**Background**
Packers of food, drink and household goods still stack cartons onto pallets by hand. A supplier of packaging equipment wants a jointed-arm palletizing robot in its catalogue. It is to be delivered with the stand it needs and a carton gripper, for integrators to set down at the end of a line. The supplier adds its own control cabinet.

**Goals**
- Handle 80 kg, gripper included, at 2,100 mm reach from the turning axis to the wrist.
- Fill pallets of 1,200 × 1,000 mm, long side towards the robot and centred 1,300 mm from its axis, to 1,600 mm above the floor.
- Pick closed cartons with tops from 500 × 300 mm, from infeeds that slope up to 10° along the robot's radius.
- Swivel 180° each way at 180°/s, and turn the carton 360° each way at 360°/s.
- Stack 400 cartons an hour, with a half-turn between infeed and pallet.
- Keep hold of the carton, and keep the arm up, when the power fails.

**Constraints**
- Volume: 300 a year.
- Floor area at most 1,200 × 1,000 mm, cables and hoses apart.
- Mass at most 1,000 kg with stand and gripper, so that a one-tonne truck can place it.
- Tool interface to ISO 9409-1-80-6-M8, since customers change grippers.
- Supply: 400 V three-phase and compressed air at 6 bar.
- Carton dust and hosing-down: IP65.
- Build cost under €30,000. Tooling for all purpose-made pieces together under €150,000.

---

**1. What the pallet asks of the arm**

With the smallest carton in the pallet's far corner, the wrist stands 1.69 m from the turning axis. The cups' lips hang 431 mm below the wrist axis. I take a lower arm of 1,000 mm and a forearm of 950 mm, on a shoulder 150 mm ahead of the turning axis. Together they give the 2,100 mm.

The shoulder lies 550 mm above the base. With the gripper level, 120° of wrist pitch lets the forearm rise by 30° at most. Standing on the floor, the lips would then reach only 0.55 + 0.48 + √(1² − (1.54 − 0.82)²) − 0.43 = 1.29 m in that corner. A 750 mm pedestal raises this to 2.04 m, which leaves 0.44 m to lift a carton over the finished stack.

**2. Five driven axes**

A four-axis arm with levelling rods saves a motor, but it holds the gripper level and can't meet a sloping infeed squarely. A sixth axis, rolling the forearm, adds mass for a tilt that nobody asks for, because the slope lies in the arm's own plane. So the axes are swivel, shoulder, elbow, wrist pitch and flange.

**3. Keeping weight off the elbow**

The elbow sets the limit. The payload alone asks 80 × 9.81 × 0.95 = 746 N m. With the arm's own weight I estimate 1,150 N m, against 1,170 rated. Two choices follow:

- Both wrist motors sit behind the elbow and drive through the forearm, one by a tube and one by a shaft inside it. At the wrist, their 7.6 kg would add 71 N m and overload the elbow.
- The castings from the elbow outward are aluminium A356. An iron forearm would weigh about 10 kg more and add some 47 N m.

Base, turret and lower arm are ductile iron. The lower arm is a hollow casting with 9 mm walls, hung on the shoulder reducer's own main bearings.

**4. Torque, axis by axis**

All reducers are bought cycloidal units. I count 80% efficiency in the arm and 70% in the wrist.

- **Swivel.** Gears of 27 and 109 teeth and a 34.86:1 reducer give 141:1. The reducer allows 1,960 N m as a mean and 4,900 at starts. At full reach the arm has about 620 kg m² (estimate), so 3,000 N m brings it to 180°/s in 0.65 s.
- **Shoulder.** 32 N m × 139 × 0.8 = 3,560 N m, against an estimated 3,350 held at full stretch. An emergency stop can reach 18,600 N m. Thirty M12 screws only just match that by friction: 66 kN × 0.125 × (20 × 0.082 + 10 × 0.062 m) = 18,650 N m. Nothing is left for scatter in preload, so this joint needs larger screws or shear pins, and the case's 24 M10 screws need the same sum at their lowest preload.
- **Elbow.** 10 N m × 147 × 0.8 = 1,176 N m.
- **Pitch.** Swinging 80 kg, centred at the cups' lips, at full speed and reach asks 80 × π² × 2.1 × 0.431 = 715 N m. A carton's centre hangs lower, but heavy cartons must swing more slowly anyway to stay on the cups. The reducer allows 1,029 at starts and stops. The motor sustains only 375, so the rest is short overload.
- **Flange.** A 74 kg carton of 600 × 400 mm has 3.2 kg m². The 130 N m rating turns it up to 360°/s in 0.16 s.

At 180°/s the two large motors run at about 4,200 rpm, of 4,500 allowed.

**5. A full half-turn against a stop**

A fixed stop pin would block the turret's horn about 10.6° short of 180°: (20 + 14 + 15) mm at a radius of 266 mm. The pin therefore stands in a shoe that slides 11° each way along an arc. Urethane buffers soften all three arm stops. They are meant for slow overruns, and a crash at full speed bends the stops. Stops and buffers must grow until they halt the loaded arm from full speed, 620 × π² / 2 = 3,060 J at the swivel besides what its spinning rotor and gears hold, at some cost in room and weight. The shoe must then slide further, or the thicker pin and buffers cost the swivel its 180°.

**6. Cables through turning joints**

At swivel and elbow the harness passes through hollow reducers lined with steel sleeves, so no loop there can catch on a carton.

- Swivel: about a metre of harness lies loose in the base, twisting 180° a metre.
- Shoulder: a 0.8 m loop winds onto the joint's axis.
- Elbow: a greased coil in the hub winds and unwinds like a clock spring.
- Flange: hoses and leads hang in a 0.63 m loop between two clamps.

**7. Holding cartons by suction**

A fork gripper needs room beside each carton, which a tight pallet doesn't leave. Eight bellows cups span 435 × 265 mm, inside the smallest carton. At 0.6 bar of vacuum they hold 8 × π/4 × 80² × 0.06 = 2,410 N, three times the payload. The suction valve latches and the ejectors have check valves, so a power cut doesn't release the load at rest. In a swing, the swivel's brake slows the carton at about 45 × 141 / 620 × 2.1 = 21 m/s² at full reach, and harder with the arm drawn in, but 74 kg slides from 0.5 × (2,410 / 74 − 9.81) = 11 m/s². I therefore ask three things of the supplier's cabinet: the slower swing and gentler flange turn for heavy cartons that section 11 sets, stored energy to slow the swing gently before the brakes fall in, and a stop circuit that cuts the motors only after a fixed 1.2 s, or an emergency stop throws the carton too. From 70°/s, the limit for the heaviest carton, a stop with 3 m/s² of sideways pull in all takes 1.31 × √(2.1 / 3) = 1.1 s. Integrators must count the delay into the distance of their light curtains. Every motor has a spring-applied brake. At the shoulder, 45 N m × 139 = 6,250 N m holds the arm.

**8. A pedestal from stock tube**

Four posts and eight rails of 125 × 6 mm square tube carry a 690 mm square top plate, faced after welding. A cast column would take a large pattern out of the tooling sum. The feet bolt to separate floor plates, which are anchored first.

**9. Making 300 a year**

- Seventeen different castings share the tooling money, less than €9,000 each. That pays for sand patterns, not dies, so walls are 4 mm and more, faces carry draft, and machined seats have 3 mm of stock.
- Plates are laser-cut; tube is sawn.
- Gears are hobbed in 16MnCr5, carburized and ground.
- Shafts are turned and ground. The stop rail and motor plate are milled.
- Motors, reducers, mitre gears, bearings, seals, valve, ejectors and cups are bought.
- Dowelled joints take one round locator and one diamond pin, so hole distances may be 0.1 mm off.

**10. Assembly and service**

1. Anchor the floor plates and bolt the welded pedestal to them.
2. Join reducer, turret and base on the bench, and lower them on.
3. Fit the swivel motor, then the shoulder's reducer and motor.
4. Hang the lower arm, then the elbow, built up with its drive.
5. Fit the forearm with both shafts in it, then the wrist motors, then the finished wrist.
6. Pull in the harness, and clamp the shoulder and elbow lengths at mid-travel.
7. Fit covers, grease and gripper.

The encoders' battery board lies under the turret's lid. The elbow motor comes out behind the side cover. Each grease room has its own inlet and drain.

**11. Check against the brief**

| Target | Verdict |
|---|---|
| 80 kg at 2,100 mm | Reach met. Load to be tested: the elbow has less than 2% in hand by estimate and the shoulder 6%, and 80 kg on top of the gripper would be 3% over the elbow's rating. Both moments must first be worked out from the parts' real weights, and a drive that falls short must grow |
| Pallet to 1,600 mm | Met: lips reach 2,040 mm in the far corner |
| 500 × 300 mm cartons | Met: 435 × 265 mm over the cups |
| 10° infeed | Met with the forearm level: 100° of the 120° pitch travel |
| Swivel ±180° at 180°/s | Travel met. Speed missed with the heaviest carton at full reach: with friction of 0.5, a 74 kg carton slides from about 133°/s, and a tall one may tip off sooner, so the controller slows them, to about 70°/s with the twofold margin usual for suction, and starts and stops them so gently that the sideways pull stays within the same 3 m/s² in all, not at 3,000 / 620 × 2.1 = 10 on top of the swing's. Full speed would need 2 × 74 × (9.81 + π² × 2.1 / 0.5) = 7,590 N, three times what the cups hold. Question to the buyer: may heavy cartons swing more slowly? |
| Flange ±360° at 360°/s | Speed met by the drive: 60 × 41 × 34 / 24 = 3,490 rpm of the motor's 6,000. But the heaviest carton twists off the cups at 0.5 × (2,410 − 74 × 9.81) × 0.152 m = 128 N m. The drive's rated 130 leaves no margin to that and its peak of 390 far exceeds it, so the controller must start and stop that turn more gently, above all during a swing; hose loop to be guarded or rerouted, then tested |
| 400 cartons an hour | To be tested: two half-turns take 3.3 s of the 9 s cycle, and about 5.2 s with the heaviest carton, whose whole cycle must be worked out |
| Power failure | Missed in a swing until the cabinet has its energy store: without it, a heavy carton slides off. Arm held at the shoulder; the elbow's and wrist's brakes, and the time a carton stays held, are to be tested |
| Floor area | Met: 1,000 × 840 mm |
| Mass | Met by estimate: 870 kg |
| Tool interface | Met: six M8 on 80 mm |
| 400 V and 6 bar | Met: 400 V motors, fed from the supplier's cabinet, and a regulator for the air |
| IP65 | To be tested: O-rings, lip seals and gasketed covers serve it |
| Cost and tooling | Not costed: sand patterns, tube pedestal and bought drives serve them, but only quotes can show €30,000 and €150,000 kept |

Weak spots still open:
- Pitch motion also turns the flange's gear train, and the controller must correct for it.
- Beyond about +120° of flange turn, the hose loop slides over the gripper's tubes, so it needs a guard or another path. This and the elbow coil then need an endurance run.
- The wrist fork's two sides are bored in separate set-ups, so their alignment must be gauged.
- The first castings must be sectioned for small voids.
- The reducers' ratings must be confirmed with the supplier.

**12. Bent stops and thrown cartons**

The model that follows still has the weaker stops, the shoulder joint's present screws and the unguarded hose loop. They hold up the release, and so do the moments still to be worked out at shoulder and elbow, the buyer's answer and what I ask of the cabinet: the slower swing and gentler flange turn, the delayed stop circuit and the energy store, which the supplier must size for its own amplifiers.

design.py (build123d, millimetres) builds the pieces and their assembly, and ends with product, the parts list, where each made piece names the folder of its shop programs. Part 1 of 5:

FILE: design.py
"""Five-axis palletizing robot, 80 kg at 2100 mm, on its pedestal and with a suction gripper."""

from bisect import bisect
from dataclasses import dataclass, replace
from functools import cache
from itertools import accumulate
from math import acos, asin, atan2, copysign, cos, degrees, hypot, pi, radians, sin, sqrt, tan

from build123d import *


# ---------------------------------------------------------------- Standards, and the features that pieces share
PITCH = {3: 0.5, 4: 0.7, 5: 0.8, 6: 1, 8: 1.25, 10: 1.5, 12: 1.75, 16: 2, 20: 2.5}  # ISO 261
CLEARANCE = {3: 3.4, 4: 4.5, 5: 5.5, 6: 6.6, 8: 9, 10: 11, 12: 13.5, 16: 17.5, 20: 22}  # ISO 273
CAP_HEAD = {3: (5.5, 2.5), 4: (7, 3), 5: (8.5, 4), 6: (10, 5), 8: (13, 6), 10: (16, 8), 12: (18, 10), 16: (24, 14), 20: (30, 17)}  # ISO 4762: head, key
RINGS = {28: (29.4, 1.2, 24), 35: (37, 1.5, 31), 47: (49.5, 1.75, 42)}  # retaining rings in DIN 472 grooves, by bore: groove, thickness, inside
DRAFT = 1.5  # degrees, on sand castings
STOCK = 3  # left on a casting where it is machined
COVER_WALL, CHEEK_WALL, SLEEVE_WALL = 5, 4, 3.5
PLAY = 0.04  # a spigot is this much under its bore
TIGHT = 0.03  # the interference of a press fit
SNUG = 0.01  # a journal is this much over its size, and a seat for a bearing or key this much under
EDGE_BREAK = 0.4  # on the cut edges that a hand meets
CUT = Mode.SUBTRACT
ALONG = {"X": Vector(1, 0, 0), "Y": Vector(0, 1, 0), "Z": Vector(0, 0, 1)}
CENTRE = (0, 0)


def plane(axis, level):
    """The sketch plane square to an axis. Its coordinates are y, z for X; x, z for Y; x, y for Z."""
    return {"X": Plane.YZ.offset(level), "Y": Plane.XZ.offset(-level), "Z": Plane.XY.offset(level)}[axis]


def spot(axis, at, level):
    return plane(axis, level).from_local_coords((*at, 0))


def polar(radius, angle, at=CENTRE):
    return at[0] + radius * cos(radians(angle)), at[1] + radius * sin(radians(angle))


def circle_of(count, diameter, start=0, at=CENTRE):
    return [polar(diameter / 2, start + 360 * k / count, at) for k in range(count)]


def stand(axis, at, level, way=1, turn=0):
    """The place of a round part: its z along the axis (way -1: against it), its x at the angle turn."""
    return Location(Plane(spot(axis, at, level), spot(axis, polar(1, turn), 0), ALONG[axis] * way))


def oblong(u0, u1, v0, v1, radius=0):
    return [(u0, v0, radius), (u1, v0, radius), (u1, v1, radius), (u0, v1, radius)]


def outline(corners, inset=0):
    """A sketch through corners (u, v) or (u, v, radius), anticlockwise; inset moves all its sides inward."""
    points, runs = [Vector(*c[:2]) for c in corners], []
    for k, (corner, point) in enumerate(zip(corners, points)):
        come, go = (point - points[k - 1]).normalized(), (points[(k + 1) % len(points)] - point).normalized()
        bend = atan2(come.cross(go).Z, come.dot(go))
        inward = ALONG["Z"].cross(come + go).normalized()
        point += inward * (inset / cos(bend / 2))
        if len(corner) > 2 and corner[2]:
            radius = copysign(corner[2], bend) - inset
            leg = radius * tan(bend / 2)
            runs.append([point - come * leg, point + inward * (radius / cos(bend / 2) - radius), point + go * leg])
        else:
            runs.append([point])
    return joined(runs)


def band(circles, inset=0):
    """A sketch that wraps circles (u, v, radius) anticlockwise as a belt does; a negative radius is a hollow corner."""
    circles = [(u, v, r - inset) for u, v, r in circles]
    leave = [degrees(atan2(b[1] - a[1], b[0] - a[0]) + asin((a[2] - b[2]) / hypot(b[0] - a[0], b[1] - a[1]))) - 90 for a, b in zip(circles, circles[1:] + circles[:1])]
    runs = []
    for k, (u, v, r) in enumerate(circles):
        wrap = (leave[k] - leave[k - 1]) % (360 if r > 0 else -360)
        runs.append([Vector(*polar(r, leave[k - 1] + wrap * share, (u, v))) for share in (0, 0.5, 1)])
    return joined(runs)


def joined(runs):
    edges = []
    for run, after in zip(runs, runs[1:] + runs[:1]):
        if len(run) == 3:
            edges.append(Edge.make_three_point_arc(*run))
        if (after[0] - run[-1]).length > 1e-6:
            edges.append(Edge.make_line(run[-1], after[0]))
    return Face(Wire(edges))


def disc(diameter, at=CENTRE):
    return Face(Wire.make_circle(diameter / 2, Plane((*at, 0))))


def prism(sketches, axis, start, end, mode=Mode.ADD):
    """Extrudes one sketch or several between two levels."""
    sketches = sketches if isinstance(sketches, list) else [sketches]
    extrude([plane(axis, start) * sketch for sketch in sketches], abs(end - start), ALONG[axis] * copysign(1, end - start), mode=mode)


def tapered(axis, *sections, mode=Mode.ADD):
    """Lofts straight from one (level, sketch) to the next."""
    loft([plane(axis, level) * sketch for level, sketch in sections], ruled=True, mode=mode)


def turned(profile, axis="Z", spots=(CENTRE,), mode=Mode.ADD):
    """Revolves corners (radius, level) or (radius, level, fillet) about the axis, at each spot."""
    half = Plane.XZ * outline(profile)
    add([stand(axis, at, 0, turn=90) * Solid.revolve(half, 360, Axis.Z) for at in spots], mode=mode)


def sleeve(bore, outside, start, end, edge=0):
    """The profile of a ring, or of a rod if bore is 0, with chamfers of that size."""
    a, b, (start, end) = bore / 2, outside / 2, sorted((start, end))
    rim = [(b - edge, start), (b, start + edge), (b, end - edge), (b - edge, end)] if edge else [(b, start), (b, end)]
    return rim + ([(a + edge, end), (a, end - edge), (a, start + edge), (a + edge, start)] if a and edge else [(a, end), (a, start)])


def drafted(axis, level, way, pull):
    """Trims the side that faces way along the axis, so that it leans in both ways from the parting."""
    for side in (1, -1):
        split(bisect_by=Plane(ALONG[axis] * level, z_dir=ALONG[axis] * way + ALONG[pull] * side * tan(radians(DRAFT))), keep=Keep.BOTTOM)


def edges_at(part, axis, level):
    return [e for e in part.edges() if all(abs((e @ t).dot(ALONG[axis]) - level) < 0.01 for t in (0, 0.4, 1))]


@dataclass
class Bore:
    """A round seat with a lead-in chamfer at its mouth."""
    axis: str
    at: tuple
    d: float
    mouth: float
    floor: float
    lead: float = 0.5

    def cut(self):
        r, way = self.d / 2, copysign(1, self.floor - self.mouth)
        rim = [(r + self.lead, self.mouth), (r, self.mouth + way * self.lead)] if self.lead else [(r, self.mouth)]
        turned([(0, self.mouth), *rim, (r, self.floor), (0, self.floor)], self.axis, [self.at], CUT)


@dataclass
class Holes:
    """A pattern of holes: drilled, reamed, flat (a counterbore), tapped (through) or blind (tapped, and drilled two pitches deeper)."""
    axis: str
    spots: list
    d: float
    mouth: float
    floor: float
    kind: str = "drilled"
    fine: float = 0

    @property
    def pitch(self):
        return self.fine or PITCH[self.d]

    @property
    def core(self):
        return round(self.d - self.pitch + 0.01, 1)

    @property
    def bottom(self):
        return self.floor + (copysign(2 * self.pitch, self.floor - self.mouth) if self.kind == "blind" else 0)

    @property
    def threads(self):
        return [{"male": False, "d": self.d, "pitch": self.pitch, "from": spot(self.axis, at, self.mouth), "to": spot(self.axis, at, self.floor)} for at in self.spots]

    def cut(self):
        run_out = [(self.core / 2, self.floor), (self.core / 2, self.bottom)] if self.kind == "blind" else []
        turned([(0, self.mouth), (self.d / 2, self.mouth), (self.d / 2, self.floor), *run_out, (0, self.bottom)], self.axis, self.spots, CUT)


@dataclass
class Bolts:
    """A pattern of ISO 4762 screws: their heads bear at the level seat, and the tapped piece begins at the level face."""
    name: str
    d: int
    length: int
    axis: str
    seat: float
    face: float
    spots: list

    @property
    def way(self):
        return copysign(1, self.face - self.seat)

    @property
    def copies(self):
        return copies(self.name, len(self.spots))

    def clear(self, mouth=None, floor=None):
        return Holes(self.axis, self.spots, CLEARANCE[self.d], self.seat if mouth is None else mouth, self.face if floor is None else floor)

    def sunk(self, mouth, d=None):
        return Holes(self.axis, self.spots, d or CAP_HEAD[self.d][0] + 1, mouth, self.seat, "flat")

    def faced(self):
        """Clearance holes through a cast flange, spot-faced 1 deep."""
        return self.sunk(self.seat - self.way * 1.5), self.clear()

    def tapped(self, through=None):
        if through is not None:
            return Holes(self.axis, self.spots, self.d, self.face, through, "tapped")
        return Holes(self.axis, self.spots, self.d, self.face, self.seat + self.way * (self.length + 2 * PITCH[self.d]), "blind")

    def placed(self, link):
        return [link * stand(self.axis, at, self.seat, -self.way) * make_cap_screw(self.d, self.length) for at in self.spots]


@dataclass
class Dowels:
    """Pins across the joint face at that level, half their length in each piece. The last is a diamond pin, its head that way along the axis:
    it only clocks the joint, about an ISO 2338 pin or, if it stands alone, about the joint's pilot."""
    name: str
    d: int
    length: int
    axis: str
    face: float
    spots: list
    head: int
    pilot: tuple = CENTRE

    @property
    def round_spots(self):
        return self.spots[:-1]

    @property
    def diamond_length(self):
        """The floors of its two holes shut it in, with 0.5 of room at each end."""
        return self.length + 1

    @property
    def diamond_name(self):
        return self.name.replace("dowel", "diamond pin") if self.round_spots else self.name

    @property
    def copies(self):
        return copies(self.name, len(self.round_spots)) + copies(self.diamond_name, 1)

    def holes(self, way, mouth=None):
        return Holes(self.axis, self.spots, self.d, self.face if mouth is None else mouth, self.face + way * (self.length / 2 + 1), "reamed")

    def placed(self, link):
        return [link * stand(self.axis, at, self.face - self.length / 2) * make_ring(0, self.d, self.length, self.d / 10) for at in self.round_spots]

    def diamond(self, link):
        (u0, v0), (u, v) = [self.pilot, *self.spots][-2:]
        return link * stand(self.axis, (u, v), self.face, self.head, degrees(atan2(v - v0, u - u0))) * make_diamond_pin(self.d, self.diamond_length)


@dataclass(frozen=True)
class Key:
    """A DIN 6885 key on the +x side of a shaft along z."""
    shaft: float
    width: float
    height: float
    depth: float
    length: float

    @property
    def reach(self):
        return self.shaft / 2 - self.depth + self.height + 0.3

    def sketch(self, under=0):
        end = (self.length - self.width) / 2
        return band([(0, -end, self.width / 2), (0, end, self.width / 2)], under / 2)

    def cut_seat(self, level):
        prism(Pos(0, level) * self.sketch(SNUG), "X", self.shaft / 2 - self.depth, self.shaft, CUT)

    def cut_way(self, start, end):
        prism(outline(oblong(0, self.reach, -self.width / 2, self.width / 2)), "Z", start, end, CUT)

    def placed(self, shaft, level):
        return shaft * Pos(self.shaft / 2 - self.depth, 0, level) * make_key(self)


@dataclass
class SealGroove:
    """A groove round a spigot, in which the bore squeezes an O-ring of 2 cord by a fifth."""
    axis: str
    bore: float
    level: float
    width: float = 2.7
    depth: float = 1.6

    @property
    def ring(self):
        return self.bore - 3.5, 2

    def cut(self):
        turned(sleeve(self.bore - 2 * self.depth, self.bore + 1, self.level - self.width / 2, self.level + self.width / 2), self.axis, mode=CUT)

    def placed(self, link):
        return link * stand(self.axis, CENTRE, self.level) * make_o_ring(*self.ring)


@dataclass
class RingGroove:
    """The groove of a retaining ring in a bore. The ring lies against a bearing at that level, and way points out of the bore."""
    axis: str
    at: tuple
    bore: int
    floor: float
    way: int

    @property
    def d(self):
        return RINGS[self.bore][0]

    @property
    def mouth(self):
        return self.floor + self.way * (RINGS[self.bore][1] + 0.1)

    def cut(self):
        Bore(self.axis, self.at, self.d, self.mouth, self.floor, 0).cut()

    def placed(self, link):
        return link * stand(self.axis, self.at, self.floor, self.way) * make_retaining_ring(self.bore)


def grease_port(axis, at, outside, face, inside, wide=16):
    """A spot face, an M10 x 1 thread and a drilling into a gear room."""
    way = copysign(1, inside - face)
    return [Holes(axis, [at], wide, outside, face, "flat"), Holes(axis, [at], 10, face, face + way * 9, "blind", 1), Holes(axis, [at], 6, face + way * 11, inside)]


def drain(axis, at, mouth, inside):
    """An M10 x 1 thread for a taper plug, and a drilling into a gear room."""
    way = copysign(1, inside - mouth)
    return [Holes(axis, [at], 10, mouth, mouth + way * 16, "blind", 1), Holes(axis, [at], 8, mouth + way * 18, inside)]


def machine(*features):
    for feature in features:
        feature.cut()


def copies(name, count):
    return [f"{name}-{k + 1}" for k in range(count)]


# ---------------------------------------------------------------- Axes
PEDESTAL_H = 750
SHOULDER = (150, 550)  # J2 ahead of J1 and above the base face
LOWER_ARM, FOREARM, FLANGE_DROP = 1000, 950, 165
SWIVEL, LEAN, DIP = 33, 45, 53
J2_TRAVEL = (-105, 140)  # from upright

FLOOR = Location()
BASE = Pos(0, 0, PEDESTAL_H)
TURRET = BASE * Rot(0, 0, SWIVEL)
ARM = TURRET * Pos(SHOULDER[0], 0, SHOULDER[1]) * Rot(0, LEAN - 90, 0)
ELBOW = ARM * Pos(LOWER_ARM, 0, 0) * Rot(0, 90 - LEAN + DIP, 0)
FORK = ELBOW * Pos(FOREARM, 0, 0)
WRIST = FORK * Rot(0, -DIP, 0)
TOOL = WRIST * Rot(0, 0, -SWIVEL)

# ---------------------------------------------------------------- Outer shapes
TOP_W, TOP_T = 690, 23  # faced after welding
TUBE, TUBE_WALL, TUBE_R, POST_AT, LOW_RAIL_Z = 125, 6, 10, 275, 258
PLATE_T, FOOT_TOP = 25, 45

FOOT_T, BASE_H, BASE_REAR, DRUM_R = 28, 178, -292, 176
BASE_FOOT = [(222, -222, 40), (222, -105, 60), (186, -40, 90), (186, 40, 90), (222, 105, 60), (222, 222, 40), (105, 222, 60), (40, 186, 90), (-40, 186, 90), (-105, 222, 60),
             (-225, 222, 60), (BASE_REAR, 200, 20), (BASE_REAR, -200, 20), (-225, -222, 60), (-105, -222, 60), (-40, -186, 90), (40, -186, 90), (105, -222, 60)]
BASE_DRUM = [(0, 0, DRUM_R), (-140, 192, -60), (-330, 102, 30), (-330, -102, 30), (-140, -192, -60)]

SKIRT_Z, SKIRT_R, TUB_Z, BOX_TOP = 228, 186, 375, 570
J1_MOTOR_ANGLE, J1_CENTRES = 195, 170
J1_MOTOR_AT = polar(J1_CENTRES, J1_MOTOR_ANGLE)
COVER_Y, J2_FACE, PILLAR_Y = -158, 15, 62
TUB = [(6, -154, 0), (6, PILLAR_Y, 0), (-298, PILLAR_Y, 30), (-301, 0, 0), (-297, -96, 30), (-240, -154, 30)]
MOTOR_BOX = [(-24, -154, 16), (-24, 60, 16), (-250, 60, 16), (-297, 10, 16), (-297, -96, 16), (-240, -154, 16)]
BOX_CORNER, BOX_CORNER_Z = oblong(-296, -226, -14, 59, 22), 455
UPRIGHT = [(*SHOULDER, 153), (-4, 560, 18), (-4, 258, 18), (140, 280, 40), (220, 306, 22), (284, 380, -40)]
KEYHOLE = [(*SHOULDER, 142), (28, 356, 28), (196, 356, 28), (260, 398, -34)]  # the black cover
HORN, HORN_Y = [(150, 236, 8), (336, 236, 8), (336, 256, 10), (235, 300, 20), (150, 300, 8)], 20
BARREL_RIB, BARREL_RIB_Y = [(24, 676, 12), (52, 622, 34)], -52

# Lower arm: x along it, y from and to, z from and to, fullness of the section
ARM_ROWS = [(-60, 72, 180, -80, 80, 5), (40, 68, 184, -114, 122, 5), (150, 68, 187, -130, 122, 5), (300, 70, 194, -142, 94, 6), (450, 75, 197, -140, 76, 6), (600, 92, 208, -132, 64, 6),
            (720, 130, 242, -130, 54, 6), (820, 186, 286, -132, 54, 6), (900, 206, 308, -122, 70, 5), (1000, 210, 311, -90, 80, 5)]
ARM_WALL = 9
BELL_Y, LOW_HUB_Y, TOP_BELL_Y, TOP_HUB_Y = 19, 190, 193, 318
LOW_HUB = [(0, BELL_Y), (168, BELL_Y), (166, 72, 60), (138, 125, 80), (112, LOW_HUB_Y), (0, LOW_HUB_Y)]
TOP_HUB = [(0, TOP_BELL_Y), (130, TOP_BELL_Y), (130, 275, 70), (112, TOP_HUB_Y), (0, TOP_HUB_Y)]
STOP_ARC_R, STOP_ARC_ENDS, STOP_ARC_Y = 220, (-46.5, 48.5), (65, 90)
ARM_RIB = [(170, 67, 132), (450, 92, 62)]  # tapers from that fin into the arm's edge: x, its face, its top
HUB_COVER_H, HUB_DRUM_H = 22, 43
HATCH_Y = 72
HATCH = [(366, -92, 14), (524, -92, 14), (527, 0, 0), (526, 26, 14), (364, 26, 14), (363, 0, 0)]

SIDE_Y, CASE_Y, J3_FACE = -96, 100, 190
ELBOW_REAR, ELBOW_FRONT, ELBOW_LOW, ELBOW_TOP, NOSE_X, BARREL_R, NOSE_R = -132, 106, -68, 190, 178, 128, 75
ELBOW_BOX = oblong(SIDE_Y, CASE_Y, ELBOW_LOW, ELBOW_TOP, 18)
HOOD_X, SIDE_COVER_Y, NOSE_STEP_X = -200, -140, 152
SIDE_EGG = [(0, 0, 101), (0, 85, 60)]
SHIELD = [(-84, 20, 26), (101, 20, 26), (101, 156, 26), (70, ELBOW_TOP - 2, 26), (-84, ELBOW_TOP - 2, 26)]  # a flat flange over the motor's window on each side
SIDE_CROWN = [(0, -4, 68), (0, 58, 44)]
J3_CENTRES = 110
J3_MOTOR_AT = (0, J3_CENTRES)
STOP_LUG, STOP_LUG_ANGLES, STOP_LUG_Y = oblong(120, 180, -15, 15, 6), (11.5, 93.5), 178  # on the gear case, for the elbow's bumper
ELBOW_BUMPER_AT, ELBOW_BUMPER_Y = polar(165, 200, (LOWER_ARM, 0)), 182
BUMPER_PAD = [(*ELBOW_BUMPER_AT, 21), (ELBOW_BUMPER_AT[0], 0, 23)]

SHIM_T = 5.6
ROOT_X, ROOT_FLANGE_X, TIP_FLANGE_X, TIP_X = NOSE_X + SHIM_T, 208, 759, 775
NECK_X = TIP_X - FOREARM
CROSS_X = -102  # where the drive turns into the cheeks
CROSS_AT, IDLE_AT = (CROSS_X, 0), (CROSS_X / 2, 0)
GAP_Y, CROSS_R, WAIST = 33.5, 39, (-112, 92, -55)
BODY_Y, BODY_R, SNOUT_TOP, SNOUT_Z, SNOUT_R = 32, 60, -91, -113, 68
# Between the cheeks the body's stem flares out onto the snout's rim, which carries the flange's reducer
STEM_FLARE = [(45, -68, 20), (SNOUT_R - 1, SNOUT_TOP, 6), (SNOUT_R - 1, SNOUT_TOP - 10), (0, SNOUT_TOP - 10)]
HOSE_BOSS_AT, HOSE_BOSS_D, HOSE_BOSS_Y = (0, -102), 16, 76  # on the snout's left side


@dataclass(frozen=True)
class Cheek:
    """A side of the fork: its way along y, how far out its face lies, its radii at the pitch axis and the cross shaft, and the heights of its cover's boss and finger."""
    side: str
    way: int
    face: float
    radius: float
    finger: float
    heights: tuple

    def y(self, out):
        return self.way * (self.face + out)

    @property
    def rim(self):
        x, z, hollow = WAIST
        return [(0, 0, self.radius), (x, z, hollow), (*CROSS_AT, self.finger), (x, -z, hollow)]

    @property
    def gear_z(self):
        return self.face - 4

    @property
    def screws(self):
        spots = [*(polar(self.radius - 4.2, a) for a in range(-135, 136, 45)), *(polar(self.finger - 4.2, a, CROSS_AT) for a in (105, 180, 255))]
        return Bolts(f"{self.side} cheek screw", 4, 12, "Y", self.y(5), self.y(0), spots)

    @property
    def dowels(self):
        return Dowels(f"{self.side} cheek dowel", 4, 10, "Y", self.y(0), [(-82, -38), (-82, 38)], self.way)

    @property
    def pin_seat(self):
        return Bore("Y", IDLE_AT, 14, self.y(15), self.y(23), 0.3)

    @property
    def pin_screw(self):
        return Bolts(f"{self.side} idle screw", 5, 12, "Y", self.y(27), self.pin_seat.floor, [IDLE_AT])


CHEEKS = RIGHT, LEFT = Cheek("Right", -1, 80, 88, 33, (28, 26)), Cheek("Left", 1, 67, 79, 36, (14, 28))


# ---------------------------------------------------------------- Drives
@dataclass(frozen=True)
class Servo:
    """An AC servo along z, its flange face at 0 and its shaft upward. ends: how far back stator, brake, encoder housing and encoder cap reach."""
    name: str
    square: float
    flange: float
    pilot: float
    circle: float
    bolt: int
    shaft: float
    key: Key
    body: float
    cap: float
    ends: tuple
    plug_way: tuple
    grams: tuple
    thread: int

    def spots(self, at=CENTRE, turn=0):
        return circle_of(4, self.circle, turn + 45, at)

    @property
    def key_level(self):
        return self.shaft - 3 - self.key.length / 2

    @property
    def end_hole(self):
        return Holes("Z", [CENTRE], self.thread, self.shaft, self.shaft - 2.5 * self.thread, "blind")

    def socket(self, signal):
        return Vector(self.body / 2 + 12, 14 if signal else -14, 11 - self.ends[2 if signal else 0])

    def plug(self, signal):
        return self.socket(signal) + Vector(self.plug_way) * 26


@dataclass
class Cycloid:
    """A two-stage cycloidal reducer. Levels along its axis: rear (the pilot's end) and front (the case's end); its bolts give the flange and the output face."""
    name: str
    outside: float
    seat: Bore
    recess: Bore
    rear: float
    front: float
    hollow: float
    hub: float
    case_bolts: Bolts
    carrier_bolts: Bolts
    dowel: Dowels
    grams: tuple
    o_ring: tuple = (100, 3)  # on the carrier's face, inside its bolts and outside the drain

    @property
    def way(self):
        return copysign(1, self.front - self.rear)

    @property
    def races(self):
        return self.rear + self.way * 6, self.front - self.way * 18


@dataclass
class WristCycloid:
    """A single-stage cycloidal reducer. Its output runs in two angular-contact bearings, and its input shaft in two ball bearings. Depths run from the output's face."""
    name: str
    face: float
    way: int
    outside: float
    groove: SealGroove
    seal: tuple
    case_bolts: Bolts
    output_bolts: Bolts
    grams: tuple

    def levels(self, profile):
        return [(r, self.face + self.way * depth) for r, depth in profile]

    def place(self, link, depth):
        return link * stand(self.groove.axis, CENTRE, self.face + self.way * depth, self.way)


@dataclass(frozen=True)
class Spur:
    """Involute teeth at 20 degrees between two levels, the first on +x."""
    module: float
    teeth: int
    start: float
    end: float

    @property
    def tip(self):
        return self.module * (self.teeth / 2 + 1)

    @property
    def backlash(self):
        return 0.06 * self.module


KEY_35, KEY_22, KEY_16, KEY_15, TUBE_KEY = Key(35, 10, 8, 5, 32), Key(22, 6, 6, 3.5, 25), Key(16, 5, 5, 3, 20), Key(15, 5, 5, 3, 14), Key(35, 5, 3, 1.8, 12)
BIG_SERVO = Servo("AC servo motor 400 V 5 kW mean, 32 Nm at 25 A, 75 Nm for seconds, wound for 4500 rpm, with shaft seal, seal groove, 24 V brake of 45 Nm and absolute encoder",
                  180, 18, 114.3, 200, 12, 79, KEY_35, 172, 84, (100, 126, 150, 202), (0, 0, 1), (15500, 5500, 3000, 1000), 10)
MID_SERVO = Servo("AC servo motor 400 V 3 kW 10 Nm, 5000 rpm at most, with shaft seal, seal groove, 24 V brake and absolute encoder",
                  130, 12, 110, 145, 8, 58, KEY_22, 126, 80, (100, 124, 146, 182), (0, 0, -1), (7500, 2400, 1500, 600), 8)
SMALL_SERVO = Servo("AC servo motor 400 V 1 kW 3.2 Nm, 6000 rpm at most, with shaft seal, 24 V brake and absolute encoder",
                    80, 8, 70, 90, 5, 40, KEY_16, 78, 60, (84, 104, 126, 140), (1, 0, 0), (2300, 700, 550, 250), 5)
COLLAR, COLLAR_Z = 8, 5  # a motor shaft's shoulder: how much thicker it is, and where it ends
MOTOR_O_RING, PILOT_O_RING = (119, 3), (66, 1.5)
RACE = 12
# Shaft seals: shaft, bore, width. Each has its lip toward the grease
J1_SEAL, J1_HUB_SEAL, J3_SEAL, J3_HUB_SEAL, TUBE_SEAL, PITCH_SEAL, FLANGE_SEAL = (70, 82, 7), (90, 110, 7), (45, 55, 6), (60, 72, 8), (45, 55, 6), (110, 125, 7), (90, 105, 7)
BEARINGS = {"6822": (110, 140, 16), "6818": (90, 115, 13), "6812": (60, 78, 10), "6807": (35, 47, 7), "6906": (30, 47, 9), "6003": (17, 35, 10), "6902": (15, 28, 7), "6802": (15, 24, 5)}
SEAT_D = {name: outside - SNUG for name, (_, outside, _) in BEARINGS.items()}
SLIDING_D = {name: outside + SNUG for name, (_, outside, _) in BEARINGS.items()}
D15, D17, D30, D35, D110 = (d + SNUG for d in (15, 17, 30, 35, 110))
# A reducer's input hub behind its bearing: the centre gear's pilot, which shuts the outer ring in, stands back from the inner ring's shoulder
HUB_PILOT_D, HUB_STEP, HUB_RELIEF = {"6818": 100, "6812": 68}, 5, 0.5
BUFFER_D, BUFFER_SLEEVE, BUFFER_H, BUFFER_SUNK = 56, 28, 26, 10  # the sleeve stands in a seat, so that its bolt takes no shear

# Pedestal
LEGS = [Pos(x * POST_AT, y * POST_AT) * Rot(0, 0, 90 - 90 * x) for x in (1, -1) for y in (1, -1)]
POST_ENDS = (FOOT_TOP, PEDESTAL_H - TOP_T)
RAIL_LENGTH = 2 * POST_AT - TUBE
GUSSET, GUSSET_T = [(0, 0), (58, 0), (58, 12), (10, 230), (0, 230)], 12
FOOT_BOLTS = Bolts("Foot bolt", 16, 40, "Z", FOOT_TOP, PLATE_T, [(x, y) for x in (-38, 112) for y in (-96, 96)])
ANCHOR_HOLES = Holes("Z", [(188, -108), (188, 108)], 18, PLATE_T, 0)
POST_VENT, RAIL_VENT = Holes("X", [(0, 100)], 6, -TUBE / 2, TUBE_WALL - TUBE / 2), Holes("Z", [CENTRE], 6, -TUBE / 2, TUBE_WALL - TUBE / 2)
BASE_BOLTS = Bolts("Base bolt", 20, 50, "Z", FOOT_T - 2, 0, [(x, y) for x in (-183, 183) for y in (-183, 183)])
BASE_SPOT_FACES = BASE_BOLTS.sunk(FOOT_T, 40)
BASE_DOWELS = Dowels("Base dowel", 12, 30, "Z", 0, [(-245, -180), (-245, 180)], 1)
TOP_RAIL_Z = POST_ENDS[1] - TUBE / 2
REGULATOR_AT = (420, -160)
REGULATOR_HOLES = Holes("X", [(REGULATOR_AT[1] + y, 32) for y in (-27, 27)], 6, TUBE / 2, TUBE / 2 - TUBE_WALL, "tapped")
REGULATOR_SCREWS = Bolts("Regulator screw", 6, 10, "X", POST_AT + TUBE / 2 + 4, POST_AT + TUBE / 2, [(y, TOP_RAIL_Z + z) for y, z in REGULATOR_HOLES.spots])

# J1: reducer, motor and their fastenings
CEILING_Z, WELL_Z, J1_MOTOR_Z = 292, 310, 345
J1_MOTOR_PAD = oblong(-86, 86, -86, 86, 14)
J1 = Cycloid("hollow cycloidal reducer, RV-200C class, 34.86:1", 345, Bore("Z", CENTRE, 284, SKIRT_Z, CEILING_Z - 2, 1), Bore("Z", CENTRE, 260, BASE_H, 170, 1), 262, 182, 76, 132,
             Bolts("J1 case bolt", 10, 45, "Z", 200, SKIRT_Z, circle_of(24, 316, 7.5)), Bolts("J1 carrier bolt", 12, 55, "Z", 136, 170, circle_of(12, 190)),
             Dowels("J1 dowel", 10, 24, "Z", 170, [polar(95, 15)], -1), (19000, 31000, 2000), (150, 3))
J1_GEAR, J1_PINION = Spur(2.5, 109, 266, 286), Spur(2.5, 27, 55, 80)
J1_GEAR_SCREWS = Bolts("J1 gear screw", 6, 20, "Z", J1_GEAR.start + 10, J1_GEAR.start, circle_of(6, 114))
# A centre gear's bearing is pressed onto the turning hub; its outer ring, whose load stands still, slides into the casting
J1_HUB_SEAT, J1_SEAL_SEAT = Bore("Z", CENTRE, SLIDING_D["6818"], 284, 297), Bore("Z", CENTRE, J1_HUB_SEAL[1], 297, 305)
J1_BOSS = [(76, CEILING_Z), (68, J1_HUB_SEAT.mouth)]  # round the bearing, inside the gear's rim
J1_PINION_WASHER = (10.5, 44, 4)
J1_PINION_BOLT = Bolts("J1 pinion bolt", BIG_SERVO.thread, 25, "Z", J1_PINION.end + J1_PINION_WASHER[2], BIG_SERVO.shaft, [CENTRE])
J1_MOTOR_SEAT = Bore("Z", J1_MOTOR_AT, BIG_SERVO.pilot, J1_MOTOR_Z, J1_MOTOR_Z - 5)
J1_MOTOR_BOLTS = Bolts("J1 motor bolt", 12, 35, "Z", J1_MOTOR_Z + BIG_SERVO.flange, J1_MOTOR_Z, BIG_SERVO.spots(J1_MOTOR_AT))
J1_SLEEVE_SEAT = Bore("Z", CENTRE, 70, J1.carrier_bolts.seat, J1.recess.floor, 1)
J1_SLEEVE_SCREWS = Bolts("J1 sleeve screw", 6, 16, "Z", J1_SLEEVE_SEAT.mouth - 6, J1_SLEEVE_SEAT.mouth, circle_of(4, 88, 45))
STOP_X, STOP_PIN_D, STOP_TRAVEL, STOP_RAIL_H = -266, 30, 11, 32  # the pin gives way along an arc, so that the turret reaches 180 degrees both ways
SHOE_W, SHOE_H, SHOE_ARC = 40, 24, 3.5
HORN_BUFFER, HORN_THREAD = (36, 14), Holes("Y", [(-STOP_X, 254)], 10, -HORN_Y, HORN_Y, "tapped")
STOP_RAIL = oblong(BASE_REAR, STOP_X + 36, -114, 114, 6)
SHOE_HOLE = Bore("Z", (STOP_X, 0), 28, BASE_H + SHOE_H, BASE_H)
STOP_SCREWS = Bolts("Stop rail bolt", 12, 50, "Z", BASE_H + STOP_RAIL_H, BASE_H, [(STOP_X + 4, y) for y in (-98, 98)])
STOP_DOWELS = Dowels("Stop rail dowel", 12, 30, "Z", BASE_H, [(STOP_X + 23, y) for y in (-101, 101)], 1)
BASE_CEILING = BASE_H - 23
J1_CLAMP_AT, CLAMP_T = (-170, -25, 105), 20
J1_CLAMP_SCREWS = Bolts("J1 clamp screw", 6, 90, "Z", J1_CLAMP_AT[2] - 27, BASE_CEILING + 2, [(J1_CLAMP_AT[0], J1_CLAMP_AT[1] + y) for y in (-30, 30)])
J1_CLAMP_FEET = Holes("Z", J1_CLAMP_SCREWS.spots, 16, BASE_CEILING, J1_CLAMP_SCREWS.face, "flat")
PANEL_T, PANEL_Z, SOCKETS_Y, AIR_INLET_AT = 4, 88, (-52, 8), (64, 118)
PANEL_X = BASE_REAR - PANEL_T
BASE_WINDOW = oblong(-92, 92, PANEL_Z - 56, PANEL_Z + 56, 10)
PANEL_SCREWS = Bolts("Panel screw", 6, 12, "X", PANEL_X, BASE_REAR, [(y, PANEL_Z + z) for y in (-104, 104) for z in (-58, 0, 58)])
SOCKET_HOLES = [(y, z) for y in (-16, 16) for z in (-51.5, 51.5)]  # size 16 B housing, EN 175301-801
SOCKET_SCREWS = Bolts("Socket screw", 4, 8, "X", PANEL_X - 4, PANEL_X, [(mid + y, PANEL_Z + z) for mid in SOCKETS_Y for y, z in SOCKET_HOLES])
LUG_T, LUG_END, WASHER_T = 1.5, (24, 0, 4), 0.7
EARTH_SCREW = Bolts("Earth screw", 6, 16, "X", PANEL_X - LUG_T - WASHER_T, BASE_REAR, [(104, PANEL_Z - 29)])  # on bare metal
PANEL_HOLES = [SOCKET_SCREWS.tapped(BASE_REAR), Holes("X", [AIR_INLET_AT], 16, PANEL_X, BASE_REAR, "tapped", 1)]

# Turret covers
BOX_SCREWS = Bolts("Motor box screw", 6, 35, "Z", TUB_Z + 24, TUB_Z, [(-278, -72), (-278, -16), (-58, -135), (-58, 41)])
BOX_SPOT_FACES = BOX_SCREWS.sunk(BOX_SCREWS.seat + 1, 14)
LID_SCREWS = Bolts("Lid screw", 5, 16, "Z", BOX_TOP + 8, BOX_TOP, [(-38, -140), (-38, 46), (-150, 49), (-286, 2), (-286, -90), (-150, -143)])
BOARD_AT, BOARD_SIZE, BOARD_T, SPACER_H = (-135, -47), (70, 140), 1.6, 6
BOARD_HOLES = [(x, y) for x in (-30, 30) for y in (-65, 65)]
CELL_AT = (-16, 26)
CELL_HOLES = [(CELL_AT[0] + x, CELL_AT[1] - y) for x, y in ((6, 2.75), (-6, 49.25))]  # of the AA holder
BOARD_SCREWS = Bolts("Board screw", 3, 16, "Z", BOX_TOP + SPACER_H + BOARD_T, BOX_TOP, [(BOARD_AT[0] + x, BOARD_AT[1] + y) for x, y in BOARD_HOLES])
BOARD_PLUGS = {"arm": 44, "J1": 18, "J2": -2, "controller": -30}  # along the front edge
SHELF_Z = BOX_TOP - 9
COVER_SCREWS = Bolts("Shoulder cover screw", 6, 16, "Y", COVER_Y - 7, COVER_Y, [*(polar(134, a, SHOULDER) for a in (-25, 20, 65, 110, 155)), (16, 500), (11, 410), (22, 339), (204, 339)])
TURRET_GLAND = Holes("Y", [(8, 346)], 36, PILLAR_Y, PILLAR_Y - 14, "tapped", 1.5)

# J2: reducer, motor and their fastenings
J2_MOTOR_Y, J2_WALL_Y, J2_MOTOR_TURN = -35, -11, 225
# Either set of bolts holds the reducer's 18600 Nm of an emergency stop by friction
J2 = Cycloid("cycloidal reducer, RV-380N class, 139:1", 295, Bore("Y", SHOULDER, 253, J2_FACE, -9, 1), Bore("Y", CENTRE, 222, 106, 112, 1), -7, 100, 53, 0,
             Bolts("J2 case bolt", 10, 50, "Y", 45, J2_FACE, circle_of(24, 274, 7.5, SHOULDER)), Bolts("J2 carrier bolt", 12, 45, "Y", 134, 112, circle_of(20, 164, 9) + circle_of(10, 124, 18)),
             Dowels("J2 dowel", 10, 24, "Y", 112, [(62, 0)], 1), (16000, 24500, 1100))
J2_MOTOR_SEAT = Bore("Y", SHOULDER, BIG_SERVO.pilot, J2_MOTOR_Y, J2_WALL_Y)
J2_RELIEF = Bore("Y", CENTRE, 60, J2.recess.floor, J2.recess.floor + 1, 0)  # the grinding wheel runs out into it
J2_MOTOR_BOLTS = Bolts("J2 motor bolt", 12, 30, "Y", J2_MOTOR_Y - BIG_SERVO.flange, J2_MOTOR_Y, BIG_SERVO.spots(SHOULDER, J2_MOTOR_TURN))
J2_GEAR_END = 120
J2_GEAR_BOLT = Bolts("J2 gear bolt", BIG_SERVO.thread, 50, "Z", J2_GEAR_END - 12, BIG_SERVO.shaft, [CENTRE])
BUMPER_SEAT = Bore("Y", polar(200, 253.5, SHOULDER), BUFFER_SLEEVE, PILLAR_Y, PILLAR_Y - BUFFER_SUNK)
BUMPER_BOLT = Bolts("Bumper bolt", 16, 60, "Y", PILLAR_Y + BUFFER_H, BUMPER_SEAT.floor, [BUMPER_SEAT.at])
STOP_HOLES = Holes("Y", [polar(198, a) for a in (6, 23, 40)], 16, STOP_ARC_Y[0], 83, "blind")  # for stops that narrow the range
TURRET_EARTH_SCREW = Bolts("Turret earth screw", 6, 10, "Y", J2_MOTOR_Y - LUG_T - WASHER_T, J2_MOTOR_Y, [(54, 505)])
ARM_EARTH_SCREW = Bolts("Arm earth screw", 6, 10, "Y", J2.carrier_bolts.seat + LUG_T + WASHER_T, J2.carrier_bolts.seat, [(-16, 36)])
HUB_HOLES = circle_of(6, 206, 30)
LOW_HUB_SCREWS = Bolts("Shoulder hub screw", 6, 12, "Y", LOW_HUB_Y + 5, LOW_HUB_Y, HUB_HOLES)
TOP_HUB_SCREWS = Bolts("Elbow hub screw", 6, 55, "Y", TOP_HUB_Y + HUB_DRUM_H + 5, TOP_HUB_Y, [(LOWER_ARM + x, z) for x, z in HUB_HOLES])
HUB_COVER_HOLES = [Holes("Z", HUB_HOLES, 11, 7, 5, "flat"), Holes("Z", HUB_HOLES, CLEARANCE[6], 5, 0)]
HUB_DRUM_HOLES = [Holes("Z", HUB_HOLES, 11, HUB_DRUM_H + 7, HUB_DRUM_H + 5, "flat"), Holes("Z", HUB_HOLES, CLEARANCE[6], HUB_DRUM_H + 5, 0)]
HUB_DRUM_RIBS = [[(*at, 7), (*root, 10)] for at, root in zip(HUB_HOLES, circle_of(6, 226, 30))]  # round the screws
HUB_GLAND = Holes("Z", [CENTRE], TURRET_GLAND.d, HUB_COVER_H, HUB_COVER_H - 8, "tapped", 1.5)
HATCH_T, HATCH_WINDOW = 2, oblong(384, 506, -73, 7, 10)
HATCH_SCREWS = Bolts("Hatch screw", 4, 8, "Y", HATCH_Y - HATCH_T, HATCH_Y, [(x, z) for x in (374, 445, 516) for z in (-83, 17)])
J3_CLAMP_AT = (445, 148, -33)  # behind the hatch
J3_CLAMP_SCREWS = Bolts("J3 clamp screw", 6, 55, "Y", J3_CLAMP_AT[1] - 20, 174, [(J3_CLAMP_AT[0], J3_CLAMP_AT[2] + z) for z in (-22, 22)])
J3_CLAMP_FEET = Holes("Y", J3_CLAMP_SCREWS.spots, 26, J3_CLAMP_SCREWS.face - 2, J3_CLAMP_SCREWS.face, "flat")

# J3: reducer, motor and their fastenings
J3_AT, J3_WALL_Y = (LOWER_ARM, 0), 120
J3_CIRCLE = circle_of(16, 220, 56.25)
J3 = Cycloid("hollow cycloidal reducer, RV-120C class, 36.75:1", 238, Bore("Y", CENTRE, 200, J3_FACE, 166, 1), Bore("Y", J3_AT, 176, 241, 246, 1), 168, 238, 50, 96,
             Bolts("J3 case bolt", 8, 120, "Y", 208, CASE_Y, J3_CIRCLE[4:]), Bolts("J3 carrier bolt", 10, 35, "Y", 264, 246, circle_of(16, 130, 11.25, J3_AT)),
             Dowels("J3 dowel", 8, 20, "Y", 246, [polar(65, 180, J3_AT)], 1, J3_AT), (6500, 10500, 1200))
J3_SHORT_BOLTS = Bolts("J3 short bolt", 8, 30, "Y", J3.case_bolts.seat, J3_FACE, J3_CIRCLE[:4])
CASE_DOWELS = Dowels("Gear case dowel", 8, 16, "Y", CASE_Y, [(-110, 0), (110, 0)], 1)
J3_GEAR, J3_PINION = Spur(2, 88, 0, 20), Spur(2, 22, 42, 64)
J3_GEAR_Y = 164
J3_GEAR_SCREWS = Bolts("J3 gear screw", 6, 20, "Z", 10, 0, circle_of(6, 80))
J3_HUB_SEAT, J3_SEAL_SEAT = Bore("Y", CENTRE, SLIDING_D["6812"], 129, 119), Bore("Y", CENTRE, J3_HUB_SEAL[1], 119, 110)
J3_PINION_WASHER = (8.4, 30, 3)
J3_PINION_BOLT = Bolts("J3 pinion bolt", MID_SERVO.thread, 25, "Z", J3_PINION.end + J3_PINION_WASHER[2], MID_SERVO.shaft, [CENTRE])
J3_MOTOR_SEAT = Bore("Y", J3_MOTOR_AT, MID_SERVO.pilot, CASE_Y, CASE_Y + 4)
J3_PINION_ROOM = Bore("Y", J3_MOTOR_AT, 54, J3_MOTOR_SEAT.floor, 168.5, 0)
J3_BOLT_ROOM = Holes("Y", [J3_MOTOR_AT], 16, J3_PINION_ROOM.floor, 176.5, "flat")
J3_MOTOR_BOLTS = Bolts("J3 motor bolt", 8, 25, "Y", CASE_Y - MID_SERVO.flange, CASE_Y, MID_SERVO.spots(J3_MOTOR_AT))
J3_SLEEVE_SEAT = Bore("Y", J3_AT, 45, J3.carrier_bolts.seat, J3.recess.floor, 1)
J3_SLEEVE_SCREWS = Bolts("J3 sleeve screw", 6, 16, "Y", J3_SLEEVE_SEAT.mouth + 6, J3_SLEEVE_SEAT.mouth, circle_of(4, 63, 45, J3_AT))
ELBOW_BUMPER_SEAT = Bore("Y", ELBOW_BUMPER_AT, BUFFER_SLEEVE, ELBOW_BUMPER_Y, ELBOW_BUMPER_Y + BUFFER_SUNK)
ELBOW_BUMPER_BOLT = Bolts("Elbow bumper bolt", 16, 60, "Y", ELBOW_BUMPER_Y - BUFFER_H, ELBOW_BUMPER_SEAT.floor, [ELBOW_BUMPER_AT])

HUB_MOUTH, LOW_BELL_R, TOP_BELL_R = 188, 153, 122
HUB_FLOORS = [Bore("Y", unit.recess.at, d, unit.carrier_bolts.seat + 6, unit.carrier_bolts.seat, 0) for unit, d in ((J2, 184), (J3, 154))]
WINDOW_X = 68
MOTOR_WINDOW = [(-WINDOW_X, 42, 6), (WINDOW_X, 42, 6), (WINDOW_X, 76, 4), (89, 76, 6), (89, 142, 6), (WINDOW_X, 146, 4), (WINDOW_X, 177, 14), (-WINDOW_X, 177, 14)]

# Wrist drive behind the elbow
REAR_WINDOW = oblong(-86, 86, -50, 166, 6)
CUP_X, MOTOR_PLATE_X, SPUR_CENTRES = -40, -52, 43.5
WRIST_MOTORS_AT = [(-SPUR_CENTRES, 0), (SPUR_CENTRES, 0)]
MOTOR_PLATE = [(-84, -41, 16), (0, -49, 60), (84, -41, 16), (84, 41, 16), (-84, 41, 16)]
SPUR_CUP = [(-SPUR_CENTRES, 0, 30), (0, -8, 31), (SPUR_CENTRES, 0, 30), (0, 8, 31)]
PITCH_WHEEL, FLANGE_WHEEL, WRIST_PINION = Spur(1.5, 34, 10, 22), Spur(1.5, 34, 0, 12), Spur(1.5, 24, 14, 26)
CUP_ROOMS = [Bore("X", CENTRE, 58, CUP_X, -8, 0), *(Bore("X", at, 44, CUP_X, -8, 0) for at in WRIST_MOTORS_AT)]
CUP_END = 13
TUBE_SEAL_SEAT = Bore("X", CENTRE, TUBE_SEAL[1], -8, -2)
# Both shafts are located at their mitre gears; their rear bearings slide in these seats as the forearm warms
TUBE_REAR_SEAT, BAR_REAR_SEAT = Bore("X", CENTRE, SLIDING_D["6807"], TUBE_SEAL_SEAT.floor, 6), Bore("X", CENTRE, SLIDING_D["6802"], CUP_X, CUP_X - 6.5)
TUBE_WAY = Holes("X", [CENTRE], 42, TUBE_REAR_SEAT.floor, CUP_END, "flat")
PLATE_PILOTS = [Bore("X", at, SMALL_SERVO.pilot, MOTOR_PLATE_X, MOTOR_PLATE_X + 4.2) for at in WRIST_MOTORS_AT]
PLATE_WAYS = [Bore("X", pilot.at, 42, pilot.floor, CUP_X, 0) for pilot in PLATE_PILOTS]
SPUR_INLET, SPUR_DRAIN = grease_port("Y", (CUP_X + 11, 12), -84, -83, -56), Holes("X", [(0, -41)], 10, MOTOR_PLATE_X, CUP_X, "tapped", 1)  # under the side cover and the hood
GREASE_CHANNEL, CHANNEL_X = [(0, -25, 3.5), (*SPUR_DRAIN.spots[0], 3.5)], CUP_X - 4
WRIST_MOTOR_SCREWS = Bolts("Wrist motor screw", 5, 30, "X", MOTOR_PLATE_X - SMALL_SERVO.flange, CUP_X, [s for at in WRIST_MOTORS_AT for s in SMALL_SERVO.spots(at)])
PLATE_DOWELS = Dowels("Motor plate dowel", 4, 12, "X", CUP_X, [(-60, -35), (60, 35)], -1)

# Elbow covers and fittings
HOOD_SCREWS = Bolts("Hood screw", 5, 20, "X", ELBOW_REAR - 10, ELBOW_REAR, [(y, z) for y in (SIDE_Y + 12, CASE_Y - 12) for z in (ELBOW_LOW + 11, ELBOW_TOP - 11)])
SIDE_SCREWS = Bolts("Side cover screw", 5, 14, "Y", SIDE_Y - 6, SIDE_Y, [*(polar(93, a) for a in (15, 165, 235, 305)), (-75, 95), (-75, 160), (78, 158)])
SIDE_WALL_Y, TOP_WALL_Z = 87, 178
# Inside, the front wall swells to a haunch that leads the forearm's moment into the front case bolts, whose holes are blind
HAUNCH_X, HAUNCH_TOE, HAUNCH_BOLTS = 80, (120, -80), 4
HAUNCH = [(WINDOW_X, CASE_Y + 1), (WINDOW_X, SIDE_WALL_Y), (HAUNCH_X, SIDE_WALL_Y, 10), (HAUNCH_X, 60, 40), HAUNCH_TOE, (HAUNCH_TOE[0], CASE_Y + 1)]
CASE_TAPS = [replace(J3.case_bolts, spots=J3.case_bolts.spots[:-HAUNCH_BOLTS]).tapped(SIDE_WALL_Y), replace(J3.case_bolts, spots=J3.case_bolts.spots[-HAUNCH_BOLTS:]).tapped()]
JUNCTION_Y = -62
JUNCTION_SCREWS = Bolts("Junction screw", 4, 12, "Y", JUNCTION_Y - 4, JUNCTION_Y, [(-12, -52), (-12, -66)])
ELBOW_EARTH_SEAT = Holes("Y", [(CUP_X + 11, -12)], 25, -84, -83, "flat")
ELBOW_EARTH_SCREW = Bolts("Elbow earth screw", 6, 12, "Y", ELBOW_EARTH_SEAT.floor - LUG_T - WASHER_T, ELBOW_EARTH_SEAT.floor, ELBOW_EARTH_SEAT.spots)
VALVE_AT = (-105, 118)
VALVE_SCREWS = Bolts("Valve screw", 5, 55, "Y", SIDE_Y - 47, SIDE_Y, [(VALVE_AT[0], VALVE_AT[1] + z) for z in (-40, 40)])
VALVE_WAY = Holes("Y", [VALVE_AT], 14, SIDE_Y, -SIDE_WALL_Y)
BRACKET_T, BRACKET_EDGE_Y, BRACKET_LIP = 4, -148, (190, 335, 34)

BRACKET_Z = ELBOW_TOP + BRACKET_T
BRACKET = [(-112, -112, 6), (-4, -112, 6), (-4, BRACKET_EDGE_Y, 6), (BRACKET_LIP[0] - 8, BRACKET_EDGE_Y), (BRACKET_LIP[0] - 8, BRACKET_EDGE_Y + 8, 3), (BRACKET_LIP[0], BRACKET_EDGE_Y + 8, 3),
           (BRACKET_LIP[0], BRACKET_EDGE_Y), (BRACKET_LIP[1], BRACKET_EDGE_Y), (BRACKET_LIP[1], -50, 10), (230, 45, 10), (-112, 45, 6)]
BRACKET_SCREWS = Bolts("Bracket screw", 8, 16, "Z", BRACKET_Z, ELBOW_TOP, [(-92, -30), (-92, 25), (45, -60), (45, 25)])
TERMINAL_WAY = Holes("Z", [(-60, -72)], 10, BRACKET_Z, TOP_WALL_Z)
TERMINAL_SCREWS = Bolts("Terminal box screw", 4, 12, "Z", ELBOW_TOP, BRACKET_Z, [(-100, -103), (-20, -103)])
SWITCH_AT = (215, -118)
SWITCH_SCREWS = Bolts("Pressure switch screw", 5, 12, "Z", ELBOW_TOP, BRACKET_Z, [(SWITCH_AT[0] + x, SWITCH_AT[1]) for x in (-22, 22)])
ROD_D, ROD_START, ROD_LENGTH, ROD_EYE_R, ROD_WRAP, ROD_TAIL = 12, (245, -25, ELBOW_TOP - 6), 265, 24, 255, 16

# Forearm and fork
ROOT_SEAT = Bore("X", CENTRE, 110, NOSE_X, NOSE_X - 9, 1)
ROOT_BOLTS = Bolts("Forearm bolt", 8, 45, "X", ROOT_FLANGE_X, NOSE_X, circle_of(12, 133, 15))
ROOT_DOWEL = Dowels("Forearm dowel", 6, 24, "X", (NOSE_X + ROOT_X) / 2, [(0, -66)], 1)
NECK_SEAT = Bore("X", CENTRE, 76, NECK_X, NECK_X + 9, 1)
TIP_GROOVE = SealGroove("X", NECK_SEAT.d, TIP_X + 4)
NECK_BOLTS = Bolts("Wrist bolt", 6, 30, "X", TIP_FLANGE_X - FOREARM, NECK_X, circle_of(8, 120, 22.5))
NECK_DOWEL = Dowels("Wrist dowel", 6, 16, "X", NECK_X, [(-58, 0)], 1)
APEX_X = FOREARM + CROSS_X
NOSE_SEAL_SEAT = Bore("X", CENTRE, TUBE_SEAL[1], APEX_X - 53, APEX_X - 59)
TUBE_FRONT_SEAT = Bore("X", CENTRE, SEAT_D["6807"], NOSE_SEAL_SEAT.floor, APEX_X - 70)
NOSE_GROOVE = RingGroove("X", CENTRE, 47, TUBE_FRONT_SEAT.floor + BEARINGS["6807"][2], 1)
ROOT_SPIGOT, TIP_SPIGOT = (ROOT_SEAT.d - 2.5 * PLAY) / 2, (NECK_SEAT.d - PLAY) / 2
ROOT_FLANGE_D, TIP_FLANGE_D = 148, 136
FOREARM_ROOT = [(ROOT_SPIGOT - 1, NOSE_X - 8), (ROOT_SPIGOT, NOSE_X - 7), (ROOT_SPIGOT, ROOT_X), *sleeve(0, ROOT_FLANGE_D, ROOT_X, ROOT_FLANGE_X, EDGE_BREAK)[:4], (58.5, ROOT_FLANGE_X)]
FOREARM_TIP = [(50, TIP_FLANGE_X), *sleeve(0, TIP_FLANGE_D, TIP_FLANGE_X, TIP_X, EDGE_BREAK)[:4], (TIP_SPIGOT, TIP_X), (TIP_SPIGOT, TIP_X + 7), (TIP_SPIGOT - 1, TIP_X + 8), (32.5, TIP_X + 8),
               (32.5, NOSE_SEAL_SEAT.mouth - 1), (31.5, NOSE_SEAL_SEAT.mouth)]
FOREARM_ROOM = [(0, NOSE_X - 9), (48, NOSE_X - 9), (48, ROOT_FLANGE_X), (40, TIP_FLANGE_X - 14, 12), (20, TIP_X - 6), (20, NOSE_SEAL_SEAT.mouth + 1), (0, NOSE_SEAL_SEAT.mouth + 1)]
NOSE_WAY = Bore("X", CENTRE, 43, TUBE_FRONT_SEAT.floor, TIP_X - 10, 0)
TIP_HOLES = [Holes("X", NECK_BOLTS.spots, CLEARANCE[6], TIP_X, TIP_FLANGE_X), Holes("X", NECK_DOWEL.spots, 6, TIP_X, TIP_X - 9, "reamed")]
MITRE_ROOM_Y, MITRE_ROOM_R, MITRE_WAY = (-37, 33), 33.5, 44  # a small mitre gear passes its bearings' shoulder, so each shaft is built up on the bench
PITCH_ROOM, PITCH_SEAT = Bore("Y", CENTRE, 160, RIGHT.y(0), -55), Bore("Y", CENTRE, 135, -55, -GAP_Y, 1)
PITCH_SCREWS = Bolts("Pitch reducer screw", 6, 30, "Y", -73, PITCH_SEAT.mouth, circle_of(16, 147, 11.25))
SUPPORT_SEAT, SUPPORT_SEAL_SEAT = Bore("Y", CENTRE, SEAT_D["6822"], LEFT.y(0), 46), Bore("Y", CENTRE, PITCH_SEAL[1], 46, 38)
CROSS_SEATS = [Bore("Y", CROSS_AT, SEAT_D["6003"], RIGHT.y(0), -44), Bore("Y", CROSS_AT, SEAT_D["6906"], LEFT.y(0), 36)]
CROSS_WAYS = [Holes("Y", [CROSS_AT], d, seat.floor, y) for d, seat, y in zip((31, MITRE_WAY), CROSS_SEATS, MITRE_ROOM_Y)]
CROSS_GROOVES = [RingGroove("Y", CROSS_AT, bore, cheek.way * cheek.gear_z, cheek.way) for bore, cheek in zip((35, 47), CHEEKS)]
EYE_HOLES = [Holes("Z", [(NECK_X + 9, 0)], 12, 69, 67, "flat"), Holes("Z", [(NECK_X + 9, 0)], 6, 67, 55, "blind")]

# Tilting body, tool flange and gripper
OUTPUT_SEAT = Bore("Y", CENTRE, PITCH_SEAL[0], -BODY_Y, 4 - BODY_Y)
TRUNNION_SEAT = Bore("Y", CENTRE, 56, BODY_Y, -23)
GREASE_WAY = Holes("Y", [CENTRE], 20, OUTPUT_SEAT.floor, TRUNNION_SEAT.floor)
TRUNNION_SCREWS = Bolts("Trunnion screw", 8, 100, "Y", 57.5, OUTPUT_SEAT.floor, circle_of(16, 92, -45)[:13])  # they hold 2150 Nm by friction
TRUNNION_GROOVE = RingGroove("Y", CENTRE, 47, LEFT.gear_z, 1)
SNOUT_SEAT = Bore("Z", CENTRE, 112, SNOUT_Z, -97, 1)
SPINDLE_SEAT = Bore("Z", CENTRE, SEAT_D["6906"], SNOUT_SEAT.floor, -36)
SPINDLE_GROOVE = RingGroove("Z", CENTRE, 47, -89, -1)
SPINDLE_WAY = Holes("Z", [CENTRE], MITRE_WAY, SPINDLE_SEAT.mouth, -2, "flat")
SNOUT_SCREWS = Bolts("Flange reducer screw", 5, 25, "Z", -128, SNOUT_Z, circle_of(16, 124, 11.25))
FLANGE_SCREWS = Bolts("Tool flange screw", 6, 16, "Z", -158.5, -151, circle_of(12, 64, 15))
# 80 kg at the cups' lips, swung at full speed and reach, ask 715 Nm of the pitch reducer and tilt the flange's with 500 Nm
PITCH_UNIT = WristCycloid("cycloidal reducer with input bearings, Fine Cyclo DA25 class, 119:1, 1029 Nm at starts and stops, 1660 Nm tilting", OUTPUT_SEAT.floor, -1, 159,
                          SealGroove("Y", PITCH_SEAT.d, -48), PITCH_SEAL, PITCH_SCREWS, TRUNNION_SCREWS, (1700, 2900, 250))
FLANGE_UNIT = WristCycloid("cycloidal reducer with input bearings, Fine Cyclo DA15 class, 41:1, 613 Nm at starts and stops, 883 Nm tilting", FLANGE_SCREWS.face, 1, 2 * SNOUT_R,
                           SealGroove("Z", SNOUT_SEAT.d, -106), FLANGE_SEAL, SNOUT_SCREWS, FLANGE_SCREWS, (1150, 1800, 200))
UNIT_FRONT, UNIT_LENGTH, MAIN_RACES, MAIN_RACE, INPUT_RACES, INPUT_BEARING = 8, 53, (16, 42), 8, (6, 38), (25, 42, 9)
TOOL_D, TOOL_RECESS = 100, Bore("Z", CENTRE, 50, -FLANGE_DROP, 6 - FLANGE_DROP)  # ISO 9409-1-80-6-M8
TOOL_SCREWS = Bolts("Gripper screw", 8, 20, "Z", -FLANGE_DROP - 12, -FLANGE_DROP, circle_of(6, 80, 30))
TOOL_DOWEL = Dowels("Gripper dowel", 8, 14, "Z", -FLANGE_DROP, [(40, 0)], 1)
GRIPPER_Z, GRIPPER_T = -325, 10  # the gripper's frame is one windowed plate
